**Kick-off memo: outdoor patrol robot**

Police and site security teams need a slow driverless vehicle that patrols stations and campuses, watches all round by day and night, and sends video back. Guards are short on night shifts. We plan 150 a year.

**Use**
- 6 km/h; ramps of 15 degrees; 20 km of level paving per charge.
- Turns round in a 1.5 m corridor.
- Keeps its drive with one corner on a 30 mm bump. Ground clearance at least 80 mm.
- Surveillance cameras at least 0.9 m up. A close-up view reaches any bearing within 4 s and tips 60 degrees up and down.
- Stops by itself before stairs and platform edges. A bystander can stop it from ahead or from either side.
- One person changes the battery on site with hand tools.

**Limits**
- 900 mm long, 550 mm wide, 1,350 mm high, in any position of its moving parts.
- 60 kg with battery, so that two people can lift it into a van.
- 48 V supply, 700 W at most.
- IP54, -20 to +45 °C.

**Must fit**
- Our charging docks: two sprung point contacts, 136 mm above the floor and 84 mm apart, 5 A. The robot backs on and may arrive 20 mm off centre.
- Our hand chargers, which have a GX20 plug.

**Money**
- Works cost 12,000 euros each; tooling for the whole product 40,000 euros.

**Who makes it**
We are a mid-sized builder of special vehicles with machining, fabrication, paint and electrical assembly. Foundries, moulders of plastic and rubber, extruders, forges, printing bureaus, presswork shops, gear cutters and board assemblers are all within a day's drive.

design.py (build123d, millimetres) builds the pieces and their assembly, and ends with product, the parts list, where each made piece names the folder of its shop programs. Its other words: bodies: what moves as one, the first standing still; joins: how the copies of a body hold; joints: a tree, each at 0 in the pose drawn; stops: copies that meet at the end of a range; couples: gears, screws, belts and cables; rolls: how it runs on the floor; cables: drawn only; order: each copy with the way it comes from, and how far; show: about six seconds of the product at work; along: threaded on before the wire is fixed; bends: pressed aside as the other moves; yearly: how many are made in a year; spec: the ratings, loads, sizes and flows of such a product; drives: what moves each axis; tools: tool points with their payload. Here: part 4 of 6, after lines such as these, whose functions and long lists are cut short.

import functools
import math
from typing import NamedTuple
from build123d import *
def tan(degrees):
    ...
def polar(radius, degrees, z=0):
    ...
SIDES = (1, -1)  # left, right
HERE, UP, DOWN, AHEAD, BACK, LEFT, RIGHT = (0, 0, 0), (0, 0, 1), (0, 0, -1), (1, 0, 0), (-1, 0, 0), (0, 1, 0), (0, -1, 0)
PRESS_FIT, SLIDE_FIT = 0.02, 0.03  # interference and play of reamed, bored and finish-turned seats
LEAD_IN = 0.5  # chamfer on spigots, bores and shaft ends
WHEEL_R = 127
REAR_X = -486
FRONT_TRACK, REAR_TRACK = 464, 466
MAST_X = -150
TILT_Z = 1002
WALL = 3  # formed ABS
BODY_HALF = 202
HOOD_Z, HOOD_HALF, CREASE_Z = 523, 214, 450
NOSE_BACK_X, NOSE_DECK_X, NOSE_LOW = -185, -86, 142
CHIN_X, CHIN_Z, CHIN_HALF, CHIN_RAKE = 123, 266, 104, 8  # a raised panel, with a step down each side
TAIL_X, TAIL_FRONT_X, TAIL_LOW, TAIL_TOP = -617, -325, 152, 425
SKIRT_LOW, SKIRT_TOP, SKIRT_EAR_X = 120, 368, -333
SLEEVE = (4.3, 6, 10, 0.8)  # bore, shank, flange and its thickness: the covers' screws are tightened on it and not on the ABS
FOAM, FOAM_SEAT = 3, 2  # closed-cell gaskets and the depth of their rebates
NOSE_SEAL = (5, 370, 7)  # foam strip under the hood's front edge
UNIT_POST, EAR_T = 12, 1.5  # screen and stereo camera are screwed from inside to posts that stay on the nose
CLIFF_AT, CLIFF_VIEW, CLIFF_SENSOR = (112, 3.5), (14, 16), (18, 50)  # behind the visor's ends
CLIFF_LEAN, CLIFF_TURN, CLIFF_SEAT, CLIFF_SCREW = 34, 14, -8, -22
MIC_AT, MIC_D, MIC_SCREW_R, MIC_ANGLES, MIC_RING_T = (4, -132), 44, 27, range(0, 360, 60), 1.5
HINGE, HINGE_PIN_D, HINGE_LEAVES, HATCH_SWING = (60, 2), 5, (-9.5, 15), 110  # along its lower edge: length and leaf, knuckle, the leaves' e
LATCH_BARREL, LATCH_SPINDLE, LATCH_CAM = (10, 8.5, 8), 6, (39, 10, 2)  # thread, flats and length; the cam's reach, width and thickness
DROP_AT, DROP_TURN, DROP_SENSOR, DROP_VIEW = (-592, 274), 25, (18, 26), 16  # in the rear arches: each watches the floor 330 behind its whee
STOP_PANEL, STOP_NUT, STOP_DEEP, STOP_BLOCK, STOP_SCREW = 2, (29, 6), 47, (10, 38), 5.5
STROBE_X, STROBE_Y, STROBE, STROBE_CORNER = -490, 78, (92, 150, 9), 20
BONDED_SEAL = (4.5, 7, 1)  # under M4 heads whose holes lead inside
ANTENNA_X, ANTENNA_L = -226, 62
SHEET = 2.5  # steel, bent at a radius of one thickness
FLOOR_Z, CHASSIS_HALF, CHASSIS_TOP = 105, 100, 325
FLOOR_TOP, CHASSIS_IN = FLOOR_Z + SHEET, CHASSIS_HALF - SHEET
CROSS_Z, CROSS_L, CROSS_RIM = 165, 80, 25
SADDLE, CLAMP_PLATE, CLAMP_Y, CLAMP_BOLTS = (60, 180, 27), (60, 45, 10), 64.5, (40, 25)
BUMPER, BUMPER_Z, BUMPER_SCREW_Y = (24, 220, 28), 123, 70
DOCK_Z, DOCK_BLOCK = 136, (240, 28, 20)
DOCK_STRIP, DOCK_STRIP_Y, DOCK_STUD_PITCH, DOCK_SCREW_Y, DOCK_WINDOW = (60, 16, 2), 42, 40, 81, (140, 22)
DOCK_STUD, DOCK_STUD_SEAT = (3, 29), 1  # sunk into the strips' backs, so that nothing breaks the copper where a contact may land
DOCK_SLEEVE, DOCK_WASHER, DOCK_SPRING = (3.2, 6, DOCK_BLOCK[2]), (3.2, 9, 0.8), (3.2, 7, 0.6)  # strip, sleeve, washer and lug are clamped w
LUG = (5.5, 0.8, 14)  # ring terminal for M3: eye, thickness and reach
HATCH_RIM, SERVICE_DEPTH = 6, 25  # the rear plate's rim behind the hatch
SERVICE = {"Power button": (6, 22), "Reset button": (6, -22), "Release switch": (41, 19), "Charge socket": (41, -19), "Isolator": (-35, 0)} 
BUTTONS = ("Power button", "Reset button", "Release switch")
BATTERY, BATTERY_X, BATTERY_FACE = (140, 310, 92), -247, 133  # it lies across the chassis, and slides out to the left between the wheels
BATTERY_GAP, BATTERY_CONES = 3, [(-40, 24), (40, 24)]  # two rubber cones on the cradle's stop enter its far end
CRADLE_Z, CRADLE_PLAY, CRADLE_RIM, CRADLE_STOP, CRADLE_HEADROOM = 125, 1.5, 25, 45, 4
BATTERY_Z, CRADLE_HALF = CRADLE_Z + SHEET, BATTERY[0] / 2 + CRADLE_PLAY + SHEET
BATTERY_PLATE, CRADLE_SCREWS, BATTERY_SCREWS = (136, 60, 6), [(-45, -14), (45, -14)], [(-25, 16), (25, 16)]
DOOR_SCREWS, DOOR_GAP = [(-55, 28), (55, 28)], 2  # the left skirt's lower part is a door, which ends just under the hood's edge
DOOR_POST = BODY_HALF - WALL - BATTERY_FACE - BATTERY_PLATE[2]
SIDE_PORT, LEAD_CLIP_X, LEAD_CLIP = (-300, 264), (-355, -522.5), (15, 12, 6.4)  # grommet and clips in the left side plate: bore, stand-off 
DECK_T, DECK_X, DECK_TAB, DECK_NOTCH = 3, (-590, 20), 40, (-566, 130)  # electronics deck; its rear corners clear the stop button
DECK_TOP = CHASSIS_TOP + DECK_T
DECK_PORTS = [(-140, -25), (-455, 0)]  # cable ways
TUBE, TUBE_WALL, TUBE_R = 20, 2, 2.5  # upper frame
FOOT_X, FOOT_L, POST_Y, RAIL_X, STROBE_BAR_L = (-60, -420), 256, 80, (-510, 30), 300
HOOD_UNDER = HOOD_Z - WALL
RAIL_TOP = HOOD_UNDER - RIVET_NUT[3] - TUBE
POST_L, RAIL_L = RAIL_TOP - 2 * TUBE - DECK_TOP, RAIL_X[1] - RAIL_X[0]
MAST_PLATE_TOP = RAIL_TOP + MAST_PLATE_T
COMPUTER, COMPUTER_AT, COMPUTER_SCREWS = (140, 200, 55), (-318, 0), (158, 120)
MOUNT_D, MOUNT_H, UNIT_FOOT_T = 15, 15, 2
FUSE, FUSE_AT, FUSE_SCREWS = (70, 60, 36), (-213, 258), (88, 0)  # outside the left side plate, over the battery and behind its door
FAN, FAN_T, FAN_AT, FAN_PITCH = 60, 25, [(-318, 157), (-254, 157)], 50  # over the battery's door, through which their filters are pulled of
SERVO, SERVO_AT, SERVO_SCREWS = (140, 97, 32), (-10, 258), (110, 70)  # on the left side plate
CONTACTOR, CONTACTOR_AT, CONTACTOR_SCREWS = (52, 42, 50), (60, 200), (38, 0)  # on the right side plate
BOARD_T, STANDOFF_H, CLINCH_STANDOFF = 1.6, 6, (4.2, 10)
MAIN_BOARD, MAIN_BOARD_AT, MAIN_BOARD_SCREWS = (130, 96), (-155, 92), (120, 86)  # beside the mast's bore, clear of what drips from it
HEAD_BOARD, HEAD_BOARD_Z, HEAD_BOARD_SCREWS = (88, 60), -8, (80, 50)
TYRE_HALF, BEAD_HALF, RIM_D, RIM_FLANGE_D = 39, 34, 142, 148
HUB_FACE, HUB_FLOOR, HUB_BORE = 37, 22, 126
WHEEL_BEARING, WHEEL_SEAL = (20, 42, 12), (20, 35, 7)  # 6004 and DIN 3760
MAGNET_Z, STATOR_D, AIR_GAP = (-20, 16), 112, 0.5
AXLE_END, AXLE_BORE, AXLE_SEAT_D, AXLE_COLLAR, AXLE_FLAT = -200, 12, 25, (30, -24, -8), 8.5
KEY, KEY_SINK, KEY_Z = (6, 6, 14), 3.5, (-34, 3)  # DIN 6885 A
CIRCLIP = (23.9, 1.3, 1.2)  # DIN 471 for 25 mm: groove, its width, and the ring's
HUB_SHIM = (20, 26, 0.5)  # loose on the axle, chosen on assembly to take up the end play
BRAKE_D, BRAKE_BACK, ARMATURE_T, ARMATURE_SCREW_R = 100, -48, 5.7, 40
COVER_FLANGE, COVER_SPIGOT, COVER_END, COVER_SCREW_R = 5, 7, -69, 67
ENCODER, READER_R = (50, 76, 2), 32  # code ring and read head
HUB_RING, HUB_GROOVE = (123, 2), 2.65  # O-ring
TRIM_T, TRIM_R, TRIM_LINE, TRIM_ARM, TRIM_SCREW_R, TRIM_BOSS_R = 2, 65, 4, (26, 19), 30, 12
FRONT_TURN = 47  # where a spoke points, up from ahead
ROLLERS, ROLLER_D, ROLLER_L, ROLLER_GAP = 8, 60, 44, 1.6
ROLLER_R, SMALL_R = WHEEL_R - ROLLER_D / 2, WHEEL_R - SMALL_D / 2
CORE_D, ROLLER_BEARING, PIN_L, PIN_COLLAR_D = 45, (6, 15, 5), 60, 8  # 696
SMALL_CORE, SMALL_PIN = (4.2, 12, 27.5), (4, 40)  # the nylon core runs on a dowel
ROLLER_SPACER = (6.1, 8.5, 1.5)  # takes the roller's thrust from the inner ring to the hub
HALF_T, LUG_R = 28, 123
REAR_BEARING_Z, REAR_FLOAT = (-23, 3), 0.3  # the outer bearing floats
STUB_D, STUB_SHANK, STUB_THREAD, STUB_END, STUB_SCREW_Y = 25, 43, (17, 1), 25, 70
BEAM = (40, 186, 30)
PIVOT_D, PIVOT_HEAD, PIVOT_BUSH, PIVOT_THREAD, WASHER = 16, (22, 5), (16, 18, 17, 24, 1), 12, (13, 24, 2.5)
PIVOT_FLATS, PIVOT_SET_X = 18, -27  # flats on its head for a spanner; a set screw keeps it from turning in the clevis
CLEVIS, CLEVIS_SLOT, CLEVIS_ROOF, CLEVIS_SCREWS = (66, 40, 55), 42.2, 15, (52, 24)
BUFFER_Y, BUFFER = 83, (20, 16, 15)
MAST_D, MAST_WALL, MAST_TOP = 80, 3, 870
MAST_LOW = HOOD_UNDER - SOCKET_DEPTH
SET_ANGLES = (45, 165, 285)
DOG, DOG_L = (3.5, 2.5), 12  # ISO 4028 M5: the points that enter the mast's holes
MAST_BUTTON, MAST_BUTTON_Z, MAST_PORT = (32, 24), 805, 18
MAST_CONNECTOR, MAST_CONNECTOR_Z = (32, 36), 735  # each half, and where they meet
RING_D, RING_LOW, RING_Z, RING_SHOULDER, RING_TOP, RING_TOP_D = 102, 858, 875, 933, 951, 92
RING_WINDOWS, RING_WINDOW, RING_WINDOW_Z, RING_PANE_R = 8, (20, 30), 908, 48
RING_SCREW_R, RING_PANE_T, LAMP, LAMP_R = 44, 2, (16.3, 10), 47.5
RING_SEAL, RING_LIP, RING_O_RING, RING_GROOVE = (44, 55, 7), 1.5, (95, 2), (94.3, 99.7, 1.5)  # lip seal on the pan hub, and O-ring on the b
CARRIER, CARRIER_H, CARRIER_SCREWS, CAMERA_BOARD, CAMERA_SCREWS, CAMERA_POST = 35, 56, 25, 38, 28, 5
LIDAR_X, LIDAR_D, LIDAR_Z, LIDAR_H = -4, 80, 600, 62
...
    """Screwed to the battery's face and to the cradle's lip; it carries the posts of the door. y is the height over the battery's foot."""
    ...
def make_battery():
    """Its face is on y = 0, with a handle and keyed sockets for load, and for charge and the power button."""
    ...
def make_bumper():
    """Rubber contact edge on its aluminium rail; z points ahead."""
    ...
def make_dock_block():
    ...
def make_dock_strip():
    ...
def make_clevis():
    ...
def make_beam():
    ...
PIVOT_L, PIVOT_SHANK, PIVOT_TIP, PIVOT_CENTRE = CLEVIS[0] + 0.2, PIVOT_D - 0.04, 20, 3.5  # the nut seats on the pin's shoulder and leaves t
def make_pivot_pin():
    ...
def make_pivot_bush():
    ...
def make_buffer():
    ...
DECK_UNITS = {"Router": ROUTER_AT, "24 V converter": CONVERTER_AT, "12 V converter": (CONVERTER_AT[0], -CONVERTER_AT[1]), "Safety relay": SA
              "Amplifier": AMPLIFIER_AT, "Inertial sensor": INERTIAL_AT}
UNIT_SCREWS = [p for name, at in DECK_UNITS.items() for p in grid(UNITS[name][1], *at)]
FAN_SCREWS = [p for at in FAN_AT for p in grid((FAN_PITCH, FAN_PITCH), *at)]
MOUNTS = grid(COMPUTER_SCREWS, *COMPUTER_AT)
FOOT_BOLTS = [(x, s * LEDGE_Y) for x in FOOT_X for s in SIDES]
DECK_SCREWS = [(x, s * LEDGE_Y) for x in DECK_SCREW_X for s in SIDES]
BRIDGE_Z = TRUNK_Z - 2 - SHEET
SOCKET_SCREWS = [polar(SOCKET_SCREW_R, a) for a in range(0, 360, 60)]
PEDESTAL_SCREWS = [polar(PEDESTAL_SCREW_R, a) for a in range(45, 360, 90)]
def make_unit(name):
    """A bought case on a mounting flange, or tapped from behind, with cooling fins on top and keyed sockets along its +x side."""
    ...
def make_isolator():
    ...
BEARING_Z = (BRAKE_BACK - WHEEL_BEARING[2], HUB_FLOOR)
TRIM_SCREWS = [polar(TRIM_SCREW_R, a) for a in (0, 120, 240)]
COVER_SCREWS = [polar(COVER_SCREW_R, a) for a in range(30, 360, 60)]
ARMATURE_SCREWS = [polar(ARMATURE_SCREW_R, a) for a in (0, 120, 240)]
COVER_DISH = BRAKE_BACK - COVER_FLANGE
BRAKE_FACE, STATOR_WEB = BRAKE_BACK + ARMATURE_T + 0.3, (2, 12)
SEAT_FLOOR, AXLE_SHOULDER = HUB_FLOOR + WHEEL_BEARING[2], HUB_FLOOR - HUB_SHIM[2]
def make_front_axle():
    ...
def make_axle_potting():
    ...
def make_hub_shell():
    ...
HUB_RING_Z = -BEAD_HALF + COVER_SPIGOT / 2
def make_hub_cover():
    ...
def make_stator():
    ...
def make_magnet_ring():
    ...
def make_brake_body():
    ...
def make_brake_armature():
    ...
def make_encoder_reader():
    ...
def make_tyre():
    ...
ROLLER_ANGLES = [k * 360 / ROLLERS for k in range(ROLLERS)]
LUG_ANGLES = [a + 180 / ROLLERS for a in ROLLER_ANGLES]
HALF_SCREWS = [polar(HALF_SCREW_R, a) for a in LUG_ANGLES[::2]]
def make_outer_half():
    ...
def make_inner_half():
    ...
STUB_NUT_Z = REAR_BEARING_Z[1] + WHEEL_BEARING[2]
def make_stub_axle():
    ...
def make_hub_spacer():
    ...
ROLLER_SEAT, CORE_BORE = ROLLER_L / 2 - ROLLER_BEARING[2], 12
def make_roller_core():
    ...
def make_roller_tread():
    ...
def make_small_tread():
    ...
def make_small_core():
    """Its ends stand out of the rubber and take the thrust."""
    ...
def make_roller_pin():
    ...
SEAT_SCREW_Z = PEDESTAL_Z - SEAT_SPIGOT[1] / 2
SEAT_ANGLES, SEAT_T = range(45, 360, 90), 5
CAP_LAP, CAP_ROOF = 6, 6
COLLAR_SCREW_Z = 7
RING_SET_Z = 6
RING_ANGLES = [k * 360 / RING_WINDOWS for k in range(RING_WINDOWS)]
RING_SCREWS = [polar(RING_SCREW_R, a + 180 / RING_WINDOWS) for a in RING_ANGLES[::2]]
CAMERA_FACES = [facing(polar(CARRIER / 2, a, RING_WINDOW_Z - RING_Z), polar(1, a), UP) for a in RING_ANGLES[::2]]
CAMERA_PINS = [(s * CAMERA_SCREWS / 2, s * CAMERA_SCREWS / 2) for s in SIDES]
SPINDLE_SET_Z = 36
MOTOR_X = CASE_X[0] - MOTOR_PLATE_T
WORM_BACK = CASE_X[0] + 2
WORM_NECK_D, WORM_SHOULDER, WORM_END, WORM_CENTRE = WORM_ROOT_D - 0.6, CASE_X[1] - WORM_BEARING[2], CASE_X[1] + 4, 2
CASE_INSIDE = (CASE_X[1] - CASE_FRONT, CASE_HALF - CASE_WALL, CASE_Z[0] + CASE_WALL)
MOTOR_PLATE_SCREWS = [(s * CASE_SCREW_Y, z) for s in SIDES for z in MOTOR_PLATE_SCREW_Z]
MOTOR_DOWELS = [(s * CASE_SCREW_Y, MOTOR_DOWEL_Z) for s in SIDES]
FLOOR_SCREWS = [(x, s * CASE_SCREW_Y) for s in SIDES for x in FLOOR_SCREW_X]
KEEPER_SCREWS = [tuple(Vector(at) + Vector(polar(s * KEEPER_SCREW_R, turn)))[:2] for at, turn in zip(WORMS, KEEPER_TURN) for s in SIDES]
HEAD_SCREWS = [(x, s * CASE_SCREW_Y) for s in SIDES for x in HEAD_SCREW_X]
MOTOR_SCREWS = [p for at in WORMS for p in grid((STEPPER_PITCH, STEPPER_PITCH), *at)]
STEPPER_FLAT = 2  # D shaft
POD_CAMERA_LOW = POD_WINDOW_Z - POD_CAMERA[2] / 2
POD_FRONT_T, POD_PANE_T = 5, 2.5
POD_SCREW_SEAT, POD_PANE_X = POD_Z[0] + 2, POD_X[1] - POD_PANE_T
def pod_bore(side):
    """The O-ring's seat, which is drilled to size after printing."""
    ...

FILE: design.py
def make_pod(side):
    """A cup that the sun shield closes on a gasket; the right one has the wiper."""
    (near, far), low, top = POD_Y, *POD_Z
    body = lambda less, roof: outline((near + less, low + less, 3), (far - less, low + less, 3), (far - less, top - roof, SHIELD_R),
                                      (near + less, top - roof, SHIELD_R), on=Plane.YZ.offset(POD_X[0] + less))
    hatch = Plane((0, POD_MID, top))
    with BuildPart() as pod:
        extrude(body(0, 0), POD_X[1] - POD_X[0])
        fillet(pod.edges().filter_by(Axis.X, reverse=True), 1.5)
        extrude(body(POD_WALL, POD_ROOF_T), POD_X[1] - POD_X[0] - POD_WALL - POD_FRONT_T, mode=Mode.SUBTRACT)
        extrude(oblong(*POD_HATCH, 3, on=hatch), -POD_ROOF_T - 1, mode=Mode.SUBTRACT)
        extrude(oblong(POD_GASKET[0] + 0.6, POD_GASKET[1] + 0.6, 5, on=hatch), -FOAM_SEAT, mode=Mode.SUBTRACT)
        with BuildSketch(Plane.XZ.offset(-near - 1)):
            Circle(HEAD_BEARING[0] / 2 + 4)
            add(oblong(12, (low + 1, 0)))
        extrude(amount=near + 1 - SHAFT_END)
        with Locations(*[(x, POD_MID, low + 1) for x in POD_CAMERA_SCREW_X]):
            Cylinder(6, POD_CAMERA_LOW - low - 1, align=LOW)
        with Locations(*[facing((x, far - 1, SHIELD_SCREW_Z), RIGHT) for x in SHIELD_SCREW_X]):
            Cylinder(4.5, 7, align=LOW)
        with Locations(*[facing((x, far, SHIELD_SCREW_Z), RIGHT) for x in SHIELD_SCREW_X]):
            Cylinder(2, 6.5, align=LOW, mode=Mode.SUBTRACT)
        with BuildSketch(Plane.XZ.offset(-near)):
            Circle(HEAD_BEARING[0] / 2 + 0.1)
            add(oblong((POD_FLAT + 0.1, HEAD_BEARING[0]), HEAD_BEARING[0]), mode=Mode.SUBTRACT)
        extrude(amount=near - SHAFT_END, mode=Mode.SUBTRACT)
        with Locations(facing((POD_PANE_X, POD_MID, POD_WINDOW_Z), AHEAD)):
            Cylinder(POD_WINDOW_D / 2 + 0.4, 5, align=LOW, mode=Mode.SUBTRACT)
            Cylinder(POD_WINDOW_D / 2 - 4, 8, mode=Mode.SUBTRACT)
        holes([Bore((0, POD_SCREW_Y, low), UP, CLEAR[3], -low - 6), *[Bore((x, POD_MID, low), UP, CLEAR[3], POD_CAMERA_LOW - low + 1) for x in POD_CAMERA_SCREW_X]])
        holes([pod_bore(1), Bore((POD_VENT_X, POD_MID, low), UP, POD_VENT, POD_WALL + 1)])
        sockets([(0, POD_SCREW_Y)], 6, -2, low)
        sockets([(x, POD_MID) for x in POD_CAMERA_SCREW_X], 6, -HEAD_SEAL[2], low)
        if side < 0:
            with Locations(facing((POD_X[1], -WIPER_AT[0], WIPER_AT[1]), BACK)):
                Cylinder(WIPER_SEAL[1] / 2 + 0.1, WIPER_SEAL_SEAT, align=LOW, mode=Mode.SUBTRACT)
                Cylinder(WIPER_SEAL[0] / 2 + 0.3, POD_FRONT_T, align=LOW, mode=Mode.SUBTRACT)
            mirror(about=Plane.XZ, mode=Mode.REPLACE)
    return pod.part


@functools.cache
def make_pod_gasket():
    with BuildPart() as gasket:
        extrude(oblong(*POD_GASKET, 5) - oblong(*POD_HATCH, 3), FOAM)
    return gasket.part


SHIELD_HALF = (POD_Y[1] - POD_Y[0] + SHIELD_T) / 2


def shield_holes(side):
    return [Bore((x, -side * (SHIELD_HALF + SHIELD_T / 2), POD_Z[1] + SHIELD_T - SHIELD_SCREW_Z), (0, side, 0), CLEAR[3], 3) for x in SHIELD_SCREW_X]


def make_sun_shield(side):
    """Lies top down; its outer flank is screwed to the pod."""
    half, leg = SHIELD_HALF, POD_Z[1] + SHIELD_T - SHIELD_LOW
    with BuildPart() as shield:
        extrude(strip([(-half, leg), (-half, SHIELD_T / 2), (half, SHIELD_T / 2), (half, leg)], SHIELD_T, SHIELD_R, Plane.YZ.offset(SHIELD_X[0])), SHIELD_X[1] - SHIELD_X[0])
        fillet(shield.edges().group_by(Axis.Z)[-1].filter_by(Axis.Y), 6)
        holes(shield_holes(side))
    return shield.part


@functools.cache
def make_pod_camera():
    length, width, height = POD_CAMERA
    with BuildPart() as camera:
        extrude(oblong((POD_CAMERA_X - length / 2, POD_CAMERA_X + length / 2), width, 2), height)
        with Locations(facing((0, 0, height / 2), AHEAD)):
            Cylinder(width / 2 - 1, POD_PANE_X - 5, align=LOW)
        sockets([(x, 0) for x in POD_CAMERA_SCREW_X], 3, -7)
    return camera.part


def make_wiper_motor():
    with BuildPart() as motor:
        extrude(oblong(12, 10, 2), -WIPER_MOTOR_L)
        sockets([(0, 0)], 3.05, 5)
    return motor.part


def make_wiper_shaft():
    with BuildPart() as shaft:
        revolve(ring(0, 3, -4.9, POD_FRONT_T + 4), Axis.Z)
        extrude(oblong((1, 3), 4, on=Plane.XY.offset(POD_FRONT_T)), 4, mode=Mode.SUBTRACT)
    return shaft.part


def make_wiper():
    """Arm and rubber blade; the arm lies along x."""
    with BuildPart() as wiper:
        revolve(section((0, 1), (9, 1), (9, 5, 1), (0, 5)), Axis.Z)
        extrude(oblong((0, WIPER_L), 4, 1, on=Plane.XY.offset(2)), 2)
        extrude(oblong((12, WIPER_L - 1), 1.5, on=Plane.XY.offset(-WIPER_SQUEEZE)), 2 + WIPER_SQUEEZE)
        with BuildSketch():
            Circle(1.5)
            add(oblong((1, 3), 4), mode=Mode.SUBTRACT)
        extrude(amount=4, mode=Mode.SUBTRACT)
    return wiper.part


# ---- Where every copy stands

def on(bases, *places):
    """Each of the places on each of the bases; a point stands for a shift."""
    return [base * (place if isinstance(place, Location) else Location(tuple(place))) for base in bases for place in places]


def up(points, z):
    return [Location((p[0], p[1], z)) for p in points]


def down(points, z):
    return [facing((p[0], p[1], z), DOWN) for p in points]


def radial(radius, angles, z):
    return [facing(polar(radius, a, z), polar(1, a), UP) for a in angles]


FLIP = Rot(180, 0, 0)
UNDER_WALL = (0, 0, -WALL)
AXLES = [facing((0, s * FRONT_TRACK / 2, WHEEL_R), (0, s, 0), UP) for s in SIDES]
HUBS = [facing((0, s * FRONT_TRACK / 2, WHEEL_R), (0, s, 0), (1, 0, tan(FRONT_TURN))) for s in SIDES]
STUBS = [facing((REAR_X, s * REAR_TRACK / 2, WHEEL_R), (0, s, 0), UP) for s in SIDES]
REAR_HUBS = on(STUBS, Rot(0, 0, 180))
ROLLER_AXES = on(REAR_HUBS, *[facing(polar(ROLLER_R, a), polar(1, a + 90), polar(1, a)) for a in ROLLER_ANGLES])

SMALL_AXES = on(REAR_HUBS, *[facing(polar(SMALL_R, a), polar(1, a + 90), polar(1, a)) for a in LUG_ANGLES])
PIVOT = [Pos(REAR_X, 0, WHEEL_R)]
REAR_FACE = [facing((TAIL_X + WALL, 0, DOCK_Z), BACK, RIGHT)]
PANEL = on([HATCH_SEAT], (0, 0, -WALL - SERVICE_DEPTH - SHEET))
LUGS = on(REAR_FACE, *[facing((*DOCK_STUDS[2 * k], -DOCK_WASHER[2]), DOWN, (s, 0, 0)) for k, s in enumerate(SIDES)])
BATTERY_FRONT = [facing((BATTERY_X, BATTERY_FACE, BATTERY_Z), LEFT, BACK)]
CONES = [facing((BATTERY_X + x, CRADLE_END, BATTERY_Z + z), RIGHT) for x, z in BATTERY_CONES]
DOOR_SEATS = on(BATTERY_FRONT, *up(DOOR_SCREWS, BODY_HALF - BATTERY_FACE))
FUSE_SEATS = [facing((x, CHASSIS_HALF, z), LEFT) for x, z in FUSE_FIXINGS]
DROPS = on(DROP_SEATS, UNDER_WALL)
CLIFFS = on([VISOR], *[Location((s * CLIFF_AT[0], CLIFF_AT[1], -WALL), (0, 0, s * CLIFF_TURN)) for s in SIDES])
MAST_AXIS, LIDAR_AXIS, RING, HEAD = [Pos(MAST_X, 0, 0)], [Pos(LIDAR_X, 0, 0)], [Pos(MAST_X, 0, RING_Z)], [Pos(MAST_X, 0, TILT_Z)]
GEARS = on(HEAD, Location((0, 0, PAN_GEAR_Z), (0, 0, 90)), facing((0, TILT_GEAR_Y, 0), RIGHT, DOWN))
WORM_AXES = on(HEAD, facing((0, *WORMS[0]), AHEAD, RIGHT), facing((0, *WORMS[1]), AHEAD, UP))
CUPS = on(HEAD, *[facing(HERE, (0, s, 0)) for s in SIDES])
MOTOR_FACE = on(HEAD, facing((MOTOR_X, 0, 0), AHEAD, LEFT))
CASE_FACE = on(HEAD, facing((CASE_X[1], 0, 0), AHEAD, LEFT))
HEAD_FRONT = on(CASE_FACE, (0, HEAD_BOARD_Z, 0))
PODS = on(HEAD, *[(0, s * POD_MID, 0) for s in SIDES])
SHIELD_SEATS = on(HEAD, *[facing((x, s * POD_Y[1], SHIELD_SCREW_Z), (0, s, 0)) for s in SIDES for x in SHIELD_SCREW_X])
WIPER = on(HEAD, facing((POD_X[1], *WIPER_AT), AHEAD, (0, -tan(WIPER_PARK), -1)))
STROBES = up([(STROBE_X, s * STROBE_Y) for s in SIDES], HOOD_Z)
COVER_SEATS = [p for group in SIDE_SCREWS.values() for p in group]
NOSE_SEATS, TAIL_SEATS, HOOD_SEATS = SIDE_SCREWS["nose"] + END_SCREWS["nose"], SIDE_SCREWS["tail"] + END_SCREWS["tail"], up([tuple(p) for p in HOOD_SCREWS], HOOD_Z)
ON_SLEEVE = (0, 0, SLEEVE[3])


def side_unit(at, side):
    return [facing((at[0], side * CHASSIS_IN, at[1]), (0, -side, 0), AHEAD if side > 0 else UP)]


PLACES = {
    "Tray": up([HERE], FLOOR_Z),
    "Left side plate": [facing((0, CHASSIS_IN, 0), LEFT, BACK)],
    "Right side plate": [facing((0, -CHASSIS_IN, 0), RIGHT, AHEAD)],
    "Front plate": [facing((CHIN_X - WALL, 0, FLOOR_Z), BACK, RIGHT)],
    "Rear plate": [facing((TAIL_X + WALL, 0, FLOOR_Z), AHEAD, LEFT)],
    "Service panel": PANEL,
    "Cross member": [Pos(REAR_X, 0, CROSS_Z)],
    "Axle saddle": up([HERE], FLOOR_TOP),
    "Clamp plate": up([(0, s * CLAMP_Y) for s in SIDES], WHEEL_R + AXLE_FLAT),
    "Clamp bolt": down(SADDLE_BOLTS, FLOOR_Z),
    "Ledge nut": down(sorted(FOOT_BOLTS + DECK_SCREWS, key=lambda p: -p[1]), CHASSIS_TOP - SHEET),
    "Front plate nut": on(END_SCREWS["nose"], *down([HERE], -WALL - SHEET)),
    "Rear plate nut": on(END_SCREWS["tail"], *down([HERE], -WALL - SHEET)) + on(REAR_FACE, *down([(s * DOCK_SCREW_Y, 0) for s in SIDES], -SHEET)),
    "Battery cradle": [Pos(BATTERY_X, 0, CRADLE_Z)],
    "Cradle nut": on(BATTERY_FRONT, *down(CRADLE_SCREWS, -SHEET)),
    "Battery cone": CONES,
    "Cone nut": on(CONES, (0, 0, SHEET)),
    "Battery": [Pos(BATTERY_X, BATTERY_FACE, BATTERY_Z)],
    "Battery plate": BATTERY_FRONT,
    "Battery screw": on(BATTERY_FRONT, *up(BATTERY_SCREWS, BATTERY_PLATE[2])),
    "Cradle screw": on(BATTERY_FRONT, *up(CRADLE_SCREWS, BATTERY_PLATE[2])),
    "Door post": on(BATTERY_FRONT, *up(DOOR_SCREWS, BATTERY_PLATE[2])),
    "Fuse box": [facing((FUSE_AT[0], CHASSIS_HALF, FUSE_AT[1]), LEFT, BACK)],
    "Fuse box nut": on(FUSE_SEATS, *down([HERE], -SHEET)),
    "Fuse box screw": on(FUSE_SEATS, (0, 0, UNIT_FOOT_T)),
    "Side grommet": [facing((SIDE_PORT[0], CHASSIS_IN, SIDE_PORT[1]), LEFT)],
    "Lead clip": [facing((x, CHASSIS_IN, SIDE_PORT[1]), RIGHT, AHEAD) for x in LEAD_CLIP_X],
    "Contact edge": [facing((CHIN_X - WALL, 0, BUMPER_Z), AHEAD, LEFT)],
    "Contact edge screw": [facing((CHIN_X - WALL - SHEET, s * BUMPER_SCREW_Y, BUMPER_Z), BACK) for s in SIDES],
    "Dock block": REAR_FACE,
    "Dock block screw": on(REAR_FACE, *[(s * DOCK_SCREW_Y, 0, DOCK_BLOCK[2]) for s in SIDES]),
    "Dock strip": on(REAR_FACE, *[(s * DOCK_STRIP_Y, 0, DOCK_BLOCK[2]) for s in SIDES]),
    "Dock stud": on(REAR_FACE, *down(DOCK_STUDS, DOCK_BLOCK[2] + DOCK_STUD_SEAT)),
    "Dock sleeve": on(REAR_FACE, *DOCK_STUDS),
    "Dock washer": on(REAR_FACE, *down(DOCK_STUDS, 0)),
    "Dock strip nut": on(REAR_FACE, *down(DOCK_STUDS[1::2], -DOCK_WASHER[2])),
    "Dock lug": LUGS,
    "Dock spring washer": on(LUGS, (0, 0, LUG[1])),
    "Dock lug nut": on(LUGS, (0, 0, LUG[1] + DOCK_SPRING[2])),
    "Charge socket": on(PANEL, SERVICE["Charge socket"]),
    "Charge socket nut": on(PANEL, (*SERVICE["Charge socket"], SHEET)),
    **{name: on(PANEL, (*SERVICE[name], SHEET)) for name in BUTTONS},
    **{f"{name} nut": on(PANEL, *down([SERVICE[name]], 0)) for name in BUTTONS},
    "Isolator": on(PANEL, facing((*SERVICE["Isolator"], 0), DOWN, LEFT)),
    "Isolator screw": on(PANEL, *up(ISOLATOR_FIXINGS, SHEET)),
    "Servo drive": side_unit(SERVO_AT, 1),
    "Contactor": side_unit(CONTACTOR_AT, -1),
    "Side unit screw": [facing((x, s * CHASSIS_HALF, z), (0, s, 0)) for s in SIDES for at, pitches in SIDE_UNITS[s] for x, z in grid(pitches, *at)],

    "Clevis": PIVOT,
    "Clevis screw": up(grid(CLEVIS_SCREWS, REAR_X), CROSS_Z + SHEET),
    "Beam": PIVOT,
    "Pivot bush": on(PIVOT, *[facing((s * BEAM[0] / 2, 0, 0), (s, 0, 0)) for s in SIDES]),
    "Pivot pin": on(PIVOT, facing((-CLEVIS[0] / 2 - PIVOT_HEAD[1], 0, 0), AHEAD, UP)),
    "Pivot washer": on(PIVOT, facing((PIVOT_L - CLEVIS[0] / 2, 0, 0), AHEAD)),
    "Pivot nut": on(PIVOT, facing((PIVOT_L - CLEVIS[0] / 2 + WASHER[2], 0, 0), AHEAD)),
    "Pivot set screw": on(PIVOT, *down([(PIVOT_SET_X, 0)], -PIVOT_SHANK / 2 - 8)),
    "Beam buffer": up([(REAR_X, s * BUFFER_Y) for s in SIDES], CROSS_Z),
    "Buffer nut": up([(REAR_X, s * BUFFER_Y) for s in SIDES], CROSS_Z + SHEET),
    "Stub axle": STUBS,
    "Stub screw": down([(REAR_X, s * STUB_SCREW_Y) for s in SIDES], WHEEL_R - BEAM[2] / 2),
    "Rear bearing inner ring": on(STUBS, *[(0, 0, z) for z in REAR_BEARING_Z]),
    "Rear bearing outer ring": on(REAR_HUBS, *[(0, 0, z) for z in REAR_BEARING_Z]),
    "Hub spacer": on(STUBS, (0, 0, REAR_BEARING_Z[0] + WHEEL_BEARING[2])),
    "Stub nut": on(STUBS, (0, 0, STUB_NUT_Z)),
    "Inner hub half": REAR_HUBS,
    "Outer hub half": REAR_HUBS,
    "Hub half screw": on(REAR_HUBS, *down(HALF_SCREWS, -HALF_T)),
    "Roller pin": ROLLER_AXES,
    "Roller core": ROLLER_AXES,
    "Roller tread": ROLLER_AXES,
    "Roller bearing inner ring": on(ROLLER_AXES, (0, 0, ROLLER_SEAT), FLIP * Pos(0, 0, ROLLER_SEAT)),
    "Roller bearing outer ring": on(ROLLER_AXES, (0, 0, ROLLER_SEAT), FLIP * Pos(0, 0, ROLLER_SEAT)),
    "Roller spacer": on(ROLLER_AXES, (0, 0, ROLLER_L / 2), FLIP * Pos(0, 0, ROLLER_L / 2)),
    "Small roller pin": on(SMALL_AXES, (0, 0, -SMALL_PIN[1] / 2)),
    "Small roller core": SMALL_AXES,
    "Small roller tread": SMALL_AXES,

    "Front axle": AXLES,
    "Axle potting": on(AXLES, (0, 0, AXLE_END)),
    "Key": on(AXLES, *[facing((AXLE_SEAT_D / 2 - KEY_SINK, 0, z), AHEAD, LEFT) for z in KEY_Z]),
    "Stator": AXLES,
    "Brake body": AXLES,
    "Stator circlip": on(AXLES, (0, 0, STATOR_WEB[1])),
    "Brake circlip": on(AXLES, (0, 0, BRAKE_FACE - CIRCLIP[2])),
    "Encoder reader": on(AXLES, (-READER_R, 0, STATOR_WEB[1])),
    "Hub bearing inner ring": on(AXLES, *[(0, 0, z) for z in BEARING_Z]),
    "Hub bearing outer ring": on(HUBS, *[(0, 0, z) for z in BEARING_Z]),
    "Hub shell": HUBS,
    "Hub shim": on(AXLES, (0, 0, AXLE_SHOULDER)),
    "Magnet ring": on(HUBS, (0, 0, MAGNET_Z[0])),
    "Encoder disc": on(HUBS, (0, 0, HUB_FLOOR - ENCODER[2])),
    "Tyre": HUBS,
    "Hub cover": HUBS,
    "Hub O-ring": on(HUBS, (0, 0, HUB_RING_Z)),
    "Hub seal": on(HUBS, (0, 0, COVER_END)),
    "Brake armature": on(HUBS, (0, 0, BRAKE_BACK)),
    "Armature seal": on(HUBS, *down(ARMATURE_SCREWS, COVER_DISH)),
    "Armature screw": on(HUBS, *down(ARMATURE_SCREWS, COVER_DISH - BONDED_SEAL[2])),
    "Hub cover screw": on(HUBS, *down(COVER_SCREWS, -BEAD_HALF - COVER_FLANGE)),
    "Wheel trim": on(HUBS, (0, 0, HUB_FACE)) + on(REAR_HUBS, (0, 0, HALF_T)),
    "Trim screw": on(HUBS, *up(TRIM_SCREWS, HUB_FACE + TRIM_T)) + on(REAR_HUBS, *up(TRIM_SCREWS, HALF_T + TRIM_T)),

    "Deck": up([HERE], CHASSIS_TOP),
    "Deck screw": up(DECK_SCREWS, DECK_TOP),
    "Deck nut": on(COVER_SEATS, *down([HERE], -WALL - DECK_T)) + down(UNIT_SCREWS + FAN_SCREWS + MOUNTS, CHASSIS_TOP),
    "Deck grommet": up(DECK_PORTS, CHASSIS_TOP),
    "Computer mount": up(MOUNTS, DECK_TOP),
    "Computer": up([COMPUTER_AT], DECK_TOP + MOUNT_H),
    "Computer screw": up(MOUNTS, DECK_TOP + MOUNT_H + UNIT_FOOT_T),
    "Router": up([DECK_UNITS["Router"]], DECK_TOP),
    "24 V converter": up([DECK_UNITS["24 V converter"]], DECK_TOP),
    "12 V converter": up([DECK_UNITS["12 V converter"]], DECK_TOP),
    "Safety relay": up([DECK_UNITS["Safety relay"]], DECK_TOP),
    "Amplifier": up([DECK_UNITS["Amplifier"]], DECK_TOP),
    "Inertial sensor": up([DECK_UNITS["Inertial sensor"]], DECK_TOP),
    "Deck unit screw": up(UNIT_SCREWS, DECK_TOP + UNIT_FOOT_T),
    "Fan": up(FAN_AT, DECK_TOP),
    "Fan filter": up(FAN_AT, CHASSIS_TOP),
    "Filter magnet": down(FAN_SCREWS, CHASSIS_TOP - CLINCH[4][2]),
    "Fan screw": up(FAN_SCREWS, DECK_TOP + FAN_T),
    "Chassis board standoff": up(grid(MAIN_BOARD_SCREWS, *MAIN_BOARD_AT), CHASSIS_TOP),
    "Chassis board": up([MAIN_BOARD_AT], CHASSIS_TOP + CLINCH_STANDOFF[1]),
    "Chassis board screw": up(grid(MAIN_BOARD_SCREWS, *MAIN_BOARD_AT), CHASSIS_TOP + CLINCH_STANDOFF[1] + BOARD_T),
    "Frame foot": [facing((x, 0, DECK_TOP + TUBE / 2), UP, LEFT) for x in FOOT_X],
    "Frame post": [facing((x, s * POST_Y, DECK_TOP + TUBE + POST_L / 2), AHEAD, UP) for x in FOOT_X for s in SIDES],
    "Frame rail": up([(sum(RAIL_X) / 2, s * POST_Y) for s in SIDES], RAIL_TOP - TUBE / 2),
    "Strobe bar": [facing((STROBE_X, 0, RAIL_TOP + TUBE / 2), UP, LEFT)],
    "Mast plate": up([HERE], RAIL_TOP),
    "Cable bridge": up([(x, 0) for x in FOOT_X], BRIDGE_Z),
    "Cable tie": up([(x, 0) for x in FOOT_X], BRIDGE_Z),
    "Strobe nut": up(STROBE_SCREWS, RAIL_TOP + TUBE),
    "Foot bolt": up(FOOT_BOLTS, DECK_TOP + TUBE_WALL),

    "Hood": [Location()],
    "Hood clip": [facing((SKIRT_X, s * BODY_HALF, SKIRT_TOP), (s, 0, 0), (0, s, 0)) for s in SIDES],
    "Nose": [Location()],
    "Nose seal": [nose_deck(NOSE_DECK_X + NOSE_SEAL[0] / 2, 0)],
    "Tail": [Location()],
    "Left skirt": [facing((SKIRT_X, BODY_HALF, SKIRT_LOW), RIGHT, AHEAD)],
    "Right skirt": [facing((SKIRT_X, -BODY_HALF, SKIRT_LOW), LEFT, BACK)],
    "Battery door": [facing((SKIRT_X, BODY_HALF, SKIRT_LOW), RIGHT, AHEAD)],
    "Door sleeve": DOOR_SEATS,
    "Door screw": on(DOOR_SEATS, ON_SLEEVE),
    "Hatch": on([HATCH_SEAT], UNDER_WALL),
    "Nose sleeve": NOSE_SEATS,
    "Nose screw": on(NOSE_SEATS, ON_SLEEVE),
    "Skirt sleeve": SIDE_SCREWS["skirt"],
    "Skirt screw": on(SIDE_SCREWS["skirt"], ON_SLEEVE),
    "Tail sleeve": TAIL_SEATS,
    "Tail screw": on(TAIL_SEATS, ON_SLEEVE),
    "Hood sleeve": HOOD_SEATS,
    "Hood screw": on(HOOD_SEATS, ON_SLEEVE),
    "Hinge fixed leaf": [HINGE_AXIS],
    "Hinge moving leaf": [HINGE_AXIS],
    "Hinge screw": on(HINGE_SCREWS[0], (0, 0, HINGE[1])),
    "Hatch screw": on(HINGE_SCREWS[1], (0, 0, HINGE[1])),
    "Hatch nut": on(HINGE_SCREWS[1], *down([HERE], -WALL)),
    "Latch body": [HATCH_SEAT],
    "Latch nut": on([HATCH_SEAT], *down([HERE], -WALL)),
    "Latch turn": [HATCH_SEAT],
    "Latch cam": [HATCH_SEAT],
    "Latch screw": on([HATCH_SEAT], *down([HERE], CAM_HUB - LATCH_CAM[2])),
    "Screen": on([DISPLAY], UNDER_WALL),
    "Stereo camera": on([VISOR], UNDER_WALL),
    "Glazing screw": GLAZING_SCREWS,
    "Glazing post": on(GLAZING_SCREWS, *down([HERE], -WALL)),
    "Nose unit screw": on(GLAZING_SCREWS, *down([HERE], -WALL - UNIT_POST - EAR_T)),
    "Cliff holder": CLIFFS + DROPS,
    "Cliff insert": on(CLIFFS + DROPS, CLIFF_INSERT),
    "Cliff set screw": on(CLIFFS + DROPS, CLIFF_INSERT),
    "Cliff sensor": on(CLIFFS, CLIFF_AXIS * Pos(0, 0, CLIFF_SEAT - CLIFF_SENSOR[1])),
    "Drop sensor": on(DROPS, CLIFF_AXIS * Pos(0, 0, CLIFF_SEAT - DROP_SENSOR[1])),
    "Display glass": [DISPLAY],
    "Visor glass": [VISOR],
    "Microphone": on([MIC], UNDER_WALL),
    "Microphone gasket": on([MIC], (0, 0, -WALL - FOAM_SEAT)),
    "Microphone ring": [MIC],
    "Microphone screw": on(MIC_SCREWS, (0, 0, MIC_RING_T)),
    "Air membrane": on([AIR], *down([HERE], -WALL)),
    "Air sensor": on([AIR], UNDER_WALL),
    "Speaker": on([SPEAKER_SEAT], UNDER_WALL),
    "Sonar": SONAR_SEATS,
    "Stop plate": [STOP_SEAT],
    "Stop button body": [STOP],
    "Stop button contacts": [STOP],
    "Stop button head": [STOP],
    "Stop button nut": on([STOP_SEAT], (0, 0, STOP_PANEL - WALL)),
    "Strobe gasket": on(STROBES, (0, 0, FOAM_SEAT - FOAM)),
    "Red strobe base": STROBES[:1],
    "Red strobe lens": STROBES[:1],
    "Blue strobe base": STROBES[1:],
    "Blue strobe lens": STROBES[1:],
    "Strobe screw seal": up(STROBE_SCREWS, HOOD_Z + STROBE[2]),
    "Strobe screw": up(STROBE_SCREWS, HOOD_Z + STROBE[2] + BONDED_SEAL[2]),
    "Antenna": up([(ANTENNA_X, 0)], HOOD_Z),
    "Antenna nut": down([(ANTENNA_X, 0)], HOOD_Z - WALL),

    "Pedestal gasket": [nose_deck(LIDAR_X, 0)],
    "Lidar pedestal": on(LIDAR_AXIS, (0, 0, MAST_PLATE_TOP)),
    "Pedestal screw": on(LIDAR_AXIS, *up(PEDESTAL_SCREWS, MAST_PLATE_TOP + SEAT_T)),
    "Lidar seat": on(LIDAR_AXIS, (0, 0, PEDESTAL_Z)),
    "Seat screw": on(LIDAR_AXIS, *radial(PEDESTAL_D / 2, SEAT_ANGLES, SEAT_SCREW_Z)),
    "Lidar dowel": on(LIDAR_AXIS, *[(0, s * LIDAR_DOWEL_R, LIDAR_Z - SEAT_T) for s in SIDES]),
    "Lidar O-ring": on(LIDAR_AXIS, (0, 0, LIDAR_Z - LIDAR_GROOVE[2] / 2)),
    "Lidar": on(LIDAR_AXIS, (0, 0, LIDAR_Z)),
    "Lidar screw": on(LIDAR_AXIS, *down([HERE], LIDAR_Z - SEAT_T)),
    "Lidar cap": on(LIDAR_AXIS, (0, 0, LIDAR_Z + LIDAR_H - CAP_LAP)),

    "Mast socket": on(MAST_AXIS, (0, 0, MAST_PLATE_TOP)),
    "Socket screw": on(MAST_AXIS, *down(SOCKET_SCREWS, RAIL_TOP)),
    "Mast": on(MAST_AXIS, (0, 0, MAST_LOW)),
    "Mast gasket": on(MAST_AXIS, (0, 0, HOOD_UNDER - FOAM_SEAT)),
    "Mast button": on(MAST_AXIS, *radial(MAST_D / 2, [0], MAST_BUTTON_Z)),
    "Mast disc": on(MAST_AXIS, *radial(MAST_D / 2, [0], MAST_BUTTON_Z)),
    "Mast plug": on(MAST_AXIS, (0, 0, MAST_CONNECTOR_Z)),
    "Mast receptacle": on(MAST_AXIS, *down([HERE], MAST_CONNECTOR_Z)),
    "Connector collar": on(MAST_AXIS, *down([HERE], MAST_CONNECTOR_Z - 10)),
    "Mast collar": on(MAST_AXIS, (0, 0, HOOD_Z)),
    "Collar set screw": on(MAST_AXIS, *radial(MAST_D / 2 + 16, SET_ANGLES, HOOD_Z + COLLAR_SCREW_Z)),
    "Ring base": on(MAST_AXIS, (0, 0, RING_LOW)),
    "Ring set screw": on(MAST_AXIS, *radial(MAST_D / 2 + DOG_L - DOG[1], SET_ANGLES, RING_LOW + RING_SET_Z)),
    "Camera carrier": RING,
    "Carrier screw": on(MAST_AXIS, *down(grid((CARRIER_SCREWS, CARRIER_SCREWS)), MAST_TOP)),
    "Ring camera post": on(on(RING, *CAMERA_FACES), *CAMERA_PINS),
    "Ring camera": on(on(RING, *CAMERA_FACES), (0, 0, CAMERA_POST)),
    "Ring camera screw": on(on(RING, *CAMERA_FACES), *up(CAMERA_PINS, CAMERA_POST + BOARD_T)),
    "Ring shell": RING,
    "Ring seal": on(MAST_AXIS, *down([HERE], RING_TOP - RING_LIP)),
    "Ring O-ring": on(RING, (0, 0, RING_GROOVE[2] / 2)),
    "Ring insert": on(RING, *down(RING_SCREWS, 0)),
    "Ring screw": on(MAST_AXIS, *down(RING_SCREWS, RING_LOW)),
    "Ring lamp": on(MAST_AXIS, *radial(LAMP_R - LAMP[1], RING_ANGLES[1::2], RING_WINDOW_Z)),
    "Ring pane": on(on(MAST_AXIS, *radial(RING_PANE_R, RING_ANGLES, RING_WINDOW_Z)), Rot(0, 0, 90)),

    "Pan spindle": HEAD,
    "Spindle set screw": on(RING, *radial(SHAFT_FLAT + 8, [180], SPINDLE_SET_Z)),
    "Pan hub": HEAD,
    "Pan bearing inner ring": on(HEAD, *[(0, 0, z) for z in PAN_BEARING_Z]),
    "Pan bearing outer ring": on(HEAD, *[(0, 0, z) for z in PAN_BEARING_Z]),
    "Pan spacer": on(HEAD, (0, 0, PAN_BEARING_Z[0] + HEAD_BEARING[2])),
    "Pan seal": on(HEAD, (0, 0, PAN_HUB_LOW)),
    "Slip ring case": on(HEAD, (0, 0, SLIP_RING_Z)),
    "Slip ring rotor": on(HEAD, (0, 0, SLIP_RING_Z)),
    "Slip ring fork": HEAD,
    "Gear case": HEAD,
    "Head floor": on(HEAD, (0, 0, HEAD_Z[0])),
    "Floor screw": on(HEAD, *down(FLOOR_SCREWS, HEAD_Z[0])),
    "Floor gasket": on(HEAD, (0, 0, CASE_Z[0])),
    "Slot gasket": on(HEAD, *[facing((0, s * CASE_HALF, 0), (0, s, 0), (-s, 0, 0)) for s in SIDES]),
    "Worm wheel": GEARS,
    "Wheel set screw": on(GEARS, *radial(SHAFT_FLAT + 5, [90], GEAR_SCREW_Z)),
    "Worm": WORM_AXES,
    "Worm set screw": on(WORM_AXES, *radial(STEPPER_FLAT + 4, [0], WORM_BACK + WORM_HUB[1] / 2)),
    "Worm bearing inner ring": on(WORM_AXES, (0, 0, WORM_SHOULDER)),
    "Worm bearing outer ring": on(WORM_AXES, (0, 0, WORM_SHOULDER)),
    "Worm nut": on(WORM_AXES, (0, 0, CASE_X[1])),
    "Bearing keeper": on(CASE_FACE, *[Location((*at, 0), (0, 0, turn)) for at, turn in zip(WORMS, KEEPER_TURN)]),
    "Keeper screw": on(CASE_FACE, *up(KEEPER_SCREWS, KEEPER_T)),
    "Motor plate": MOTOR_FACE,
    "Motor plate screw": on(MOTOR_FACE, *down(MOTOR_PLATE_SCREWS, 0)),
    "Motor dowel": on(MOTOR_FACE, *up(MOTOR_DOWELS, LEAD_IN)),
    "Stepper": on(MOTOR_FACE, *WORMS),
    "Stepper shaft": on(WORM_AXES, (0, 0, MOTOR_X)),
    "Stepper screw": on(MOTOR_FACE, *up(MOTOR_SCREWS, MOTOR_PLATE_T)),

    "Angle magnet": on(HEAD, (0, 0, PAN_GEAR_Z + GEAR_W / 2), facing((0, TILT_MAGNET_Y, 0), LEFT)),
    "Angle sensor": on(HEAD, *[facing((CASE_INSIDE[0], *at), BACK, across) for at, across in zip(SENSORS_AT, (LEFT, UP))]),
    "Tilt shaft": on(HEAD, facing(HERE, LEFT, AHEAD)),
    "Tilt cup": CUPS,
    "Cup set screw": on(CASE_FACE, *[(s * CUP_SCREW_Y, 0, CUP_D / 2 - SLIDE_FIT + 8 - CASE_X[1]) for s in SIDES]),
    "Tilt bearing inner ring": on(CUPS, (0, 0, CUP_Y)),
    "Tilt bearing outer ring": on(CUPS, (0, 0, CUP_Y)),
    "Tilt seal": on(CUPS, *down([HERE], CASE_HALF + CUP_FLANGE[1])),
    "Head board standoff": on(HEAD_FRONT, *grid(HEAD_BOARD_SCREWS)),
    "Head board": on(HEAD_FRONT, (0, 0, STANDOFF_H)),
    "Head board screw": on(HEAD_FRONT, *up(grid(HEAD_BOARD_SCREWS), STANDOFF_H + BOARD_T)),
    "Head cover": HEAD,
    "Vent membrane": on(HEAD, facing((HEAD_X[0] + HEAD_WALL, 0, sum(VENT_Z) / 2), AHEAD, LEFT)),
    "Head cover seal": on(HEAD, *up(HEAD_SCREWS, HEAD_SCREW_SEAT)),
    "Head cover screw": on(HEAD, *up(HEAD_SCREWS, HEAD_SCREW_SEAT + HEAD_SEAL[2])),
    "Left pod": HEAD,
    "Right pod": HEAD,
    "Pod O-ring": on(CUPS, (0, 0, POD_GROOVE[0] + POD_GROOVE[1] / 2)),
    "Pod membrane": on(PODS, (POD_VENT_X, 0, POD_Z[0] + POD_WALL)),
    "Pod screw seal": on(HEAD, *down([(0, s * POD_SCREW_Y) for s in SIDES], POD_SCREW_SEAT)),
    "Pod screw": on(HEAD, *down([(0, s * POD_SCREW_Y) for s in SIDES], POD_SCREW_SEAT - HEAD_SEAL[2])),
    "Thermal camera": on(PODS[:1], (0, 0, POD_CAMERA_LOW)),
    "Zoom camera": on(PODS[1:], (0, 0, POD_CAMERA_LOW)),
    "Pod camera seal": on(PODS, *up([(x, 0) for x in POD_CAMERA_SCREW_X], POD_Z[0])),
    "Pod camera screw": on(PODS, *down([(x, 0) for x in POD_CAMERA_SCREW_X], POD_Z[0])),
    "Germanium window": on(PODS[:1], facing((POD_PANE_X, 0, POD_WINDOW_Z), AHEAD)),
    "Glass window": on(PODS[1:], facing((POD_PANE_X, 0, POD_WINDOW_Z), AHEAD)),
    "Pod gasket": on(PODS, (0, 0, POD_Z[1] - FOAM_SEAT)),
    "Left sun shield": on(PODS[:1], Pos(0, 0, POD_Z[1] + SHIELD_T) * FLIP),
    "Right sun shield": on(PODS[1:], Pos(0, 0, POD_Z[1] + SHIELD_T) * FLIP),
    "Shield insert": SHIELD_SEATS,
    "Shield screw": on(SHIELD_SEATS, (0, 0, SHIELD_T)),
    "Wiper motor": on(HEAD, facing((POD_X[1] - POD_FRONT_T, *WIPER_AT), AHEAD, UP)),
    "Wiper shaft": on(WIPER, (0, 0, -POD_FRONT_T)),
    "Wiper seal": on(WIPER, *down([HERE], WIPER_SEAL[2] - WIPER_SEAL_SEAT)),
    "Wiper arm": WIPER,
}

SCREWS = {  # those in metal, set screws too, go in with medium threadlocker unless they have a lock nut; those that pass ABS or ASA, which it cracks, have a dry nylon patch
    "Clamp bolt": "ISO7380 M8x40",  # tightened to 8 N m
    "Cradle screw": "ISO4762 M6x16", "Contact edge screw": "ISO7380 M5x8", "Dock block screw": "ISO10642 M4x25",
    "Side unit screw": "ISO7380 M4x8", "Isolator screw": "ISO7380 M4x8", "Clevis screw": "ISO4762 M6x16",
    "Pivot set screw": "ISO4026 M5x8", "Stub screw": "ISO4762 M6x20",
    "Hub half screw": "ISO4762 M5x40", "Armature screw": "ISO7380 M4x10", "Hub cover screw": "ISO4762 M4x12", "Trim screw": "ISO7380 M3x8",
    "Deck screw": "ISO4762 M6x10", "Deck unit screw": "ISO7380 M4x8", "Chassis board screw": "ISO7380 M3x5", "Foot bolt": "ISO4762 M6x12",
    "Computer screw": "ISO7380 M4x6", "Fan screw": "ISO7380 M4x30", "Keeper screw": "ISO7380 M3x6", "Cup set screw": "ISO4026 M3x8",
    "Nose screw": "ISO7380 M4x10", "Skirt screw": "ISO7380 M4x10", "Tail screw": "ISO7380 M4x10", "Door screw": "ISO7380 M4x10", "Hood screw": "ISO7380 M4x12",
    "Battery screw": "ISO4762 M6x16", "Fuse box screw": "ISO7380 M4x8", "Hinge screw": "ISO10642 M3x8", "Hatch screw": "ISO10642 M3x10", "Latch screw": "ISO7380 M3x5",
    "Glazing screw": "ISO10642 M3x8", "Nose unit screw": "ISO7380 M3x6", "Cliff set screw": "ISO4026 M3x6", "Microphone screw": "ISO7380 M3x10",
    "Strobe screw": "ISO4762 M4x25", "Pedestal screw": "ISO4762 M4x10", "Seat screw": "ISO10642 M3x12", "Lidar screw": "ISO4762 M6x12", "Socket screw": "ISO4762 M6x12",
    "Collar set screw": "ISO4026 M4x16", "Carrier screw": "ISO4762 M4x12", "Ring camera screw": "ISO4762 M2x5",
    "Ring screw": "ISO4762 M3x22", "Spindle set screw": "ISO4026 M4x8", "Floor screw": "ISO7380 M3x8", "Wheel set screw": "ISO4026 M4x5",
    "Worm set screw": "ISO4026 M3x4", "Motor plate screw": "ISO4762 M3x10", "Stepper screw": "ISO10642 M3x8", "Head board screw": "ISO7380 M3x5",
    "Head cover screw": "ISO7380 M3x20", "Pod screw": "ISO4762 M3x35", "Pod camera screw": "ISO7380 M3x20", "Shield screw": "ISO7380 M3x6",
}
POSTS = {  # hexagon standoffs: thread, across flats, height, tapped depth and stud
    "Head board standoff": (3, 5.5, STANDOFF_H, 4.5, 6), "Glazing post": (3, 5.5, UNIT_POST, UNIT_POST, 0), "Door post": (4, 7, DOOR_POST, 8, 6),
    "Ring camera post": (2, 4, CAMERA_POST, 4, 3)}


def copies(name, piece=None):
    piece = piece or make_screw(SCREWS[name])
    return [place * piece for place in PLACES[name]]


if __name__ == "__main__":
    assembly = Compound(children=[
        *copies("Tray", make_tray()),  # Tray
        *copies("Left side plate", make_side_plate(1)),  # Left side plate
        *copies("Right side plate", make_side_plate(-1)),  # Right side plate
        *copies("Front plate", make_front_plate()),  # Front plate
        *copies("Rear plate", make_rear_plate()),  # Rear plate
        *copies("Service panel", make_service_panel()),  # Service panel
        *copies("Cross member", make_cross_member()),  # Cross member
        *copies("Axle saddle", make_axle_saddle()),  # Axle saddle
        *copies("Clamp plate", make_clamp_plate()),  # Clamp plate
        *copies("Clamp bolt"),  # Clamp bolt
        *copies("Ledge nut", make_clinch_nut(6)),  # Ledge nut
        *copies("Front plate nut", make_clinch_nut(4)),  # Front plate nut
        *copies("Rear plate nut", make_clinch_nut(4)),  # Rear plate nut
        *copies("Battery cradle", make_battery_cradle()),  # Battery cradle
        *copies("Cradle nut", make_clinch_nut(6)),  # Cradle nut
        *copies("Battery cone", make_buffer()),  # Battery cone
        *copies("Cone nut", make_nut(6, 10, 5.2, 1.8)),  # Cone nut
        *copies("Battery", make_battery()),  # Battery
        *copies("Battery plate", make_battery_plate()),  # Battery plate
        *copies("Battery screw"),  # Battery screw
        *copies("Door post", make_standoff(*POSTS["Door post"])),  # Door post
        *copies("Cradle screw"),  # Cradle screw
        *copies("Contact edge", make_bumper()),  # Contact edge
        *copies("Contact edge screw"),  # Contact edge screw
        *copies("Dock block", make_dock_block()),  # Dock block
        *copies("Dock block screw"),  # Dock block screw
        *copies("Dock strip", make_dock_strip()),  # Dock strip
        *copies("Dock stud", make_ring(0, *DOCK_STUD, 0.4)),  # Dock stud
        *copies("Dock sleeve", make_ring(*DOCK_SLEEVE)),  # Dock sleeve
        *copies("Dock washer", make_ring(*DOCK_WASHER)),  # Dock washer
        *copies("Dock strip nut", make_nut(3, 5.5, 2.4, 1.6)),  # Dock strip nut
        *copies("Dock lug", make_lug()),  # Dock lug
        *copies("Dock spring washer", make_ring(*DOCK_SPRING)),  # Dock spring washer
        *copies("Dock lug nut", make_nut(3, 5.5, 2.4, 1.6)),  # Dock lug nut
        *copies("Charge socket", make_charge_socket()),  # Charge socket
        *copies("Charge socket nut", make_nut(20, 23, 2)),  # Charge socket nut
        *copies("Power button", make_push_button()),  # Power button
        *copies("Power button nut", make_nut(19, 22, 3)),  # Power button nut
        *copies("Reset button", make_push_button()),  # Reset button
        *copies("Reset button nut", make_nut(19, 22, 3)),  # Reset button nut
        *copies("Release switch", make_push_button()),  # Release switch
        *copies("Release switch nut", make_nut(19, 22, 3)),  # Release switch nut
        *copies("Servo drive", make_unit("Servo drive")),  # Servo drive
        *copies("Contactor", make_unit("Contactor")),  # Contactor
        *copies("Isolator", make_isolator()),  # Isolator
        *copies("Isolator screw"),  # Isolator screw
        *copies("Side unit screw"),  # Side unit screw
        *copies("Clevis", make_clevis()),  # Clevis
        *copies("Clevis screw"),  # Clevis screw
        *copies("Beam", make_beam()),  # Beam
        *copies("Pivot bush", make_pivot_bush()),  # Pivot bush
        *copies("Pivot pin", make_pivot_pin()),  # Pivot pin
        *copies("Pivot washer", make_ring(*WASHER)),  # Pivot washer
        *copies("Pivot nut", make_nut(12, 18, 10.8, 3.6)),  # Pivot nut
        *copies("Pivot set screw"),  # Pivot set screw
        *copies("Beam buffer", make_buffer()),  # Beam buffer
        *copies("Buffer nut", make_nut(6, 10, 5.2, 1.8)),  # Buffer nut
        *copies("Stub axle", make_stub_axle()),  # Stub axle
        *copies("Stub screw"),  # Stub screw
        *copies("Rear bearing inner ring", make_inner_ring(WHEEL_BEARING)),  # Rear bearing inner ring
        *copies("Rear bearing outer ring", make_outer_ring(WHEEL_BEARING)),  # Rear bearing outer ring
        *copies("Hub spacer", make_hub_spacer()),  # Hub spacer
        *copies("Stub nut", make_lock_nut()),  # Stub nut
        *copies("Inner hub half", make_inner_half()),  # Inner hub half
        *copies("Outer hub half", make_outer_half()),  # Outer hub half
        *copies("Hub half screw"),  # Hub half screw
        *copies("Roller pin", make_roller_pin()),  # Roller pin
        *copies("Roller core", make_roller_core()),  # Roller core
        *copies("Roller tread", make_roller_tread()),  # Roller tread
        *copies("Roller bearing inner ring", make_inner_ring(ROLLER_BEARING)),  # Roller bearing inner ring
        *copies("Roller bearing outer ring", make_outer_ring(ROLLER_BEARING)),  # Roller bearing outer ring
        *copies("Roller spacer", make_ring(*ROLLER_SPACER)),  # Roller spacer
        *copies("Small roller pin", make_ring(0, *SMALL_PIN, 0.4)),  # Small roller pin
        *copies("Small roller core", make_small_core()),  # Small roller core
        *copies("Small roller tread", make_small_tread()),  # Small roller tread
        *copies("Front axle", make_front_axle()),  # Front axle
        *copies("Axle potting", make_axle_potting()),  # Axle potting
        *copies("Key", make_key()),  # Key
        *copies("Stator", make_stator()),  # Stator
        *copies("Brake body", make_brake_body()),  # Brake body
        *copies("Stator circlip", make_circlip()),  # Stator circlip
        *copies("Brake circlip", make_circlip()),  # Brake circlip
        *copies("Encoder reader", make_encoder_reader()),  # Encoder reader
        *copies("Hub bearing inner ring", make_inner_ring(WHEEL_BEARING)),  # Hub bearing inner ring
        *copies("Hub bearing outer ring", make_outer_ring(WHEEL_BEARING)),  # Hub bearing outer ring
        *copies("Hub shell", make_hub_shell()),  # Hub shell
        *copies("Hub shim", make_ring(*HUB_SHIM)),  # Hub shim
        *copies("Magnet ring", make_magnet_ring()),  # Magnet ring
        *copies("Encoder disc", make_ring(*ENCODER)),  # Encoder disc
        *copies("Tyre", make_tyre()),  # Tyre
        *copies("Hub cover", make_hub_cover()),  # Hub cover
        *copies("Hub O-ring", make_o_ring(*HUB_RING)),  # Hub O-ring
        *copies("Hub seal", make_seal(WHEEL_SEAL)),  # Hub seal
        *copies("Brake armature", make_brake_armature()),  # Brake armature
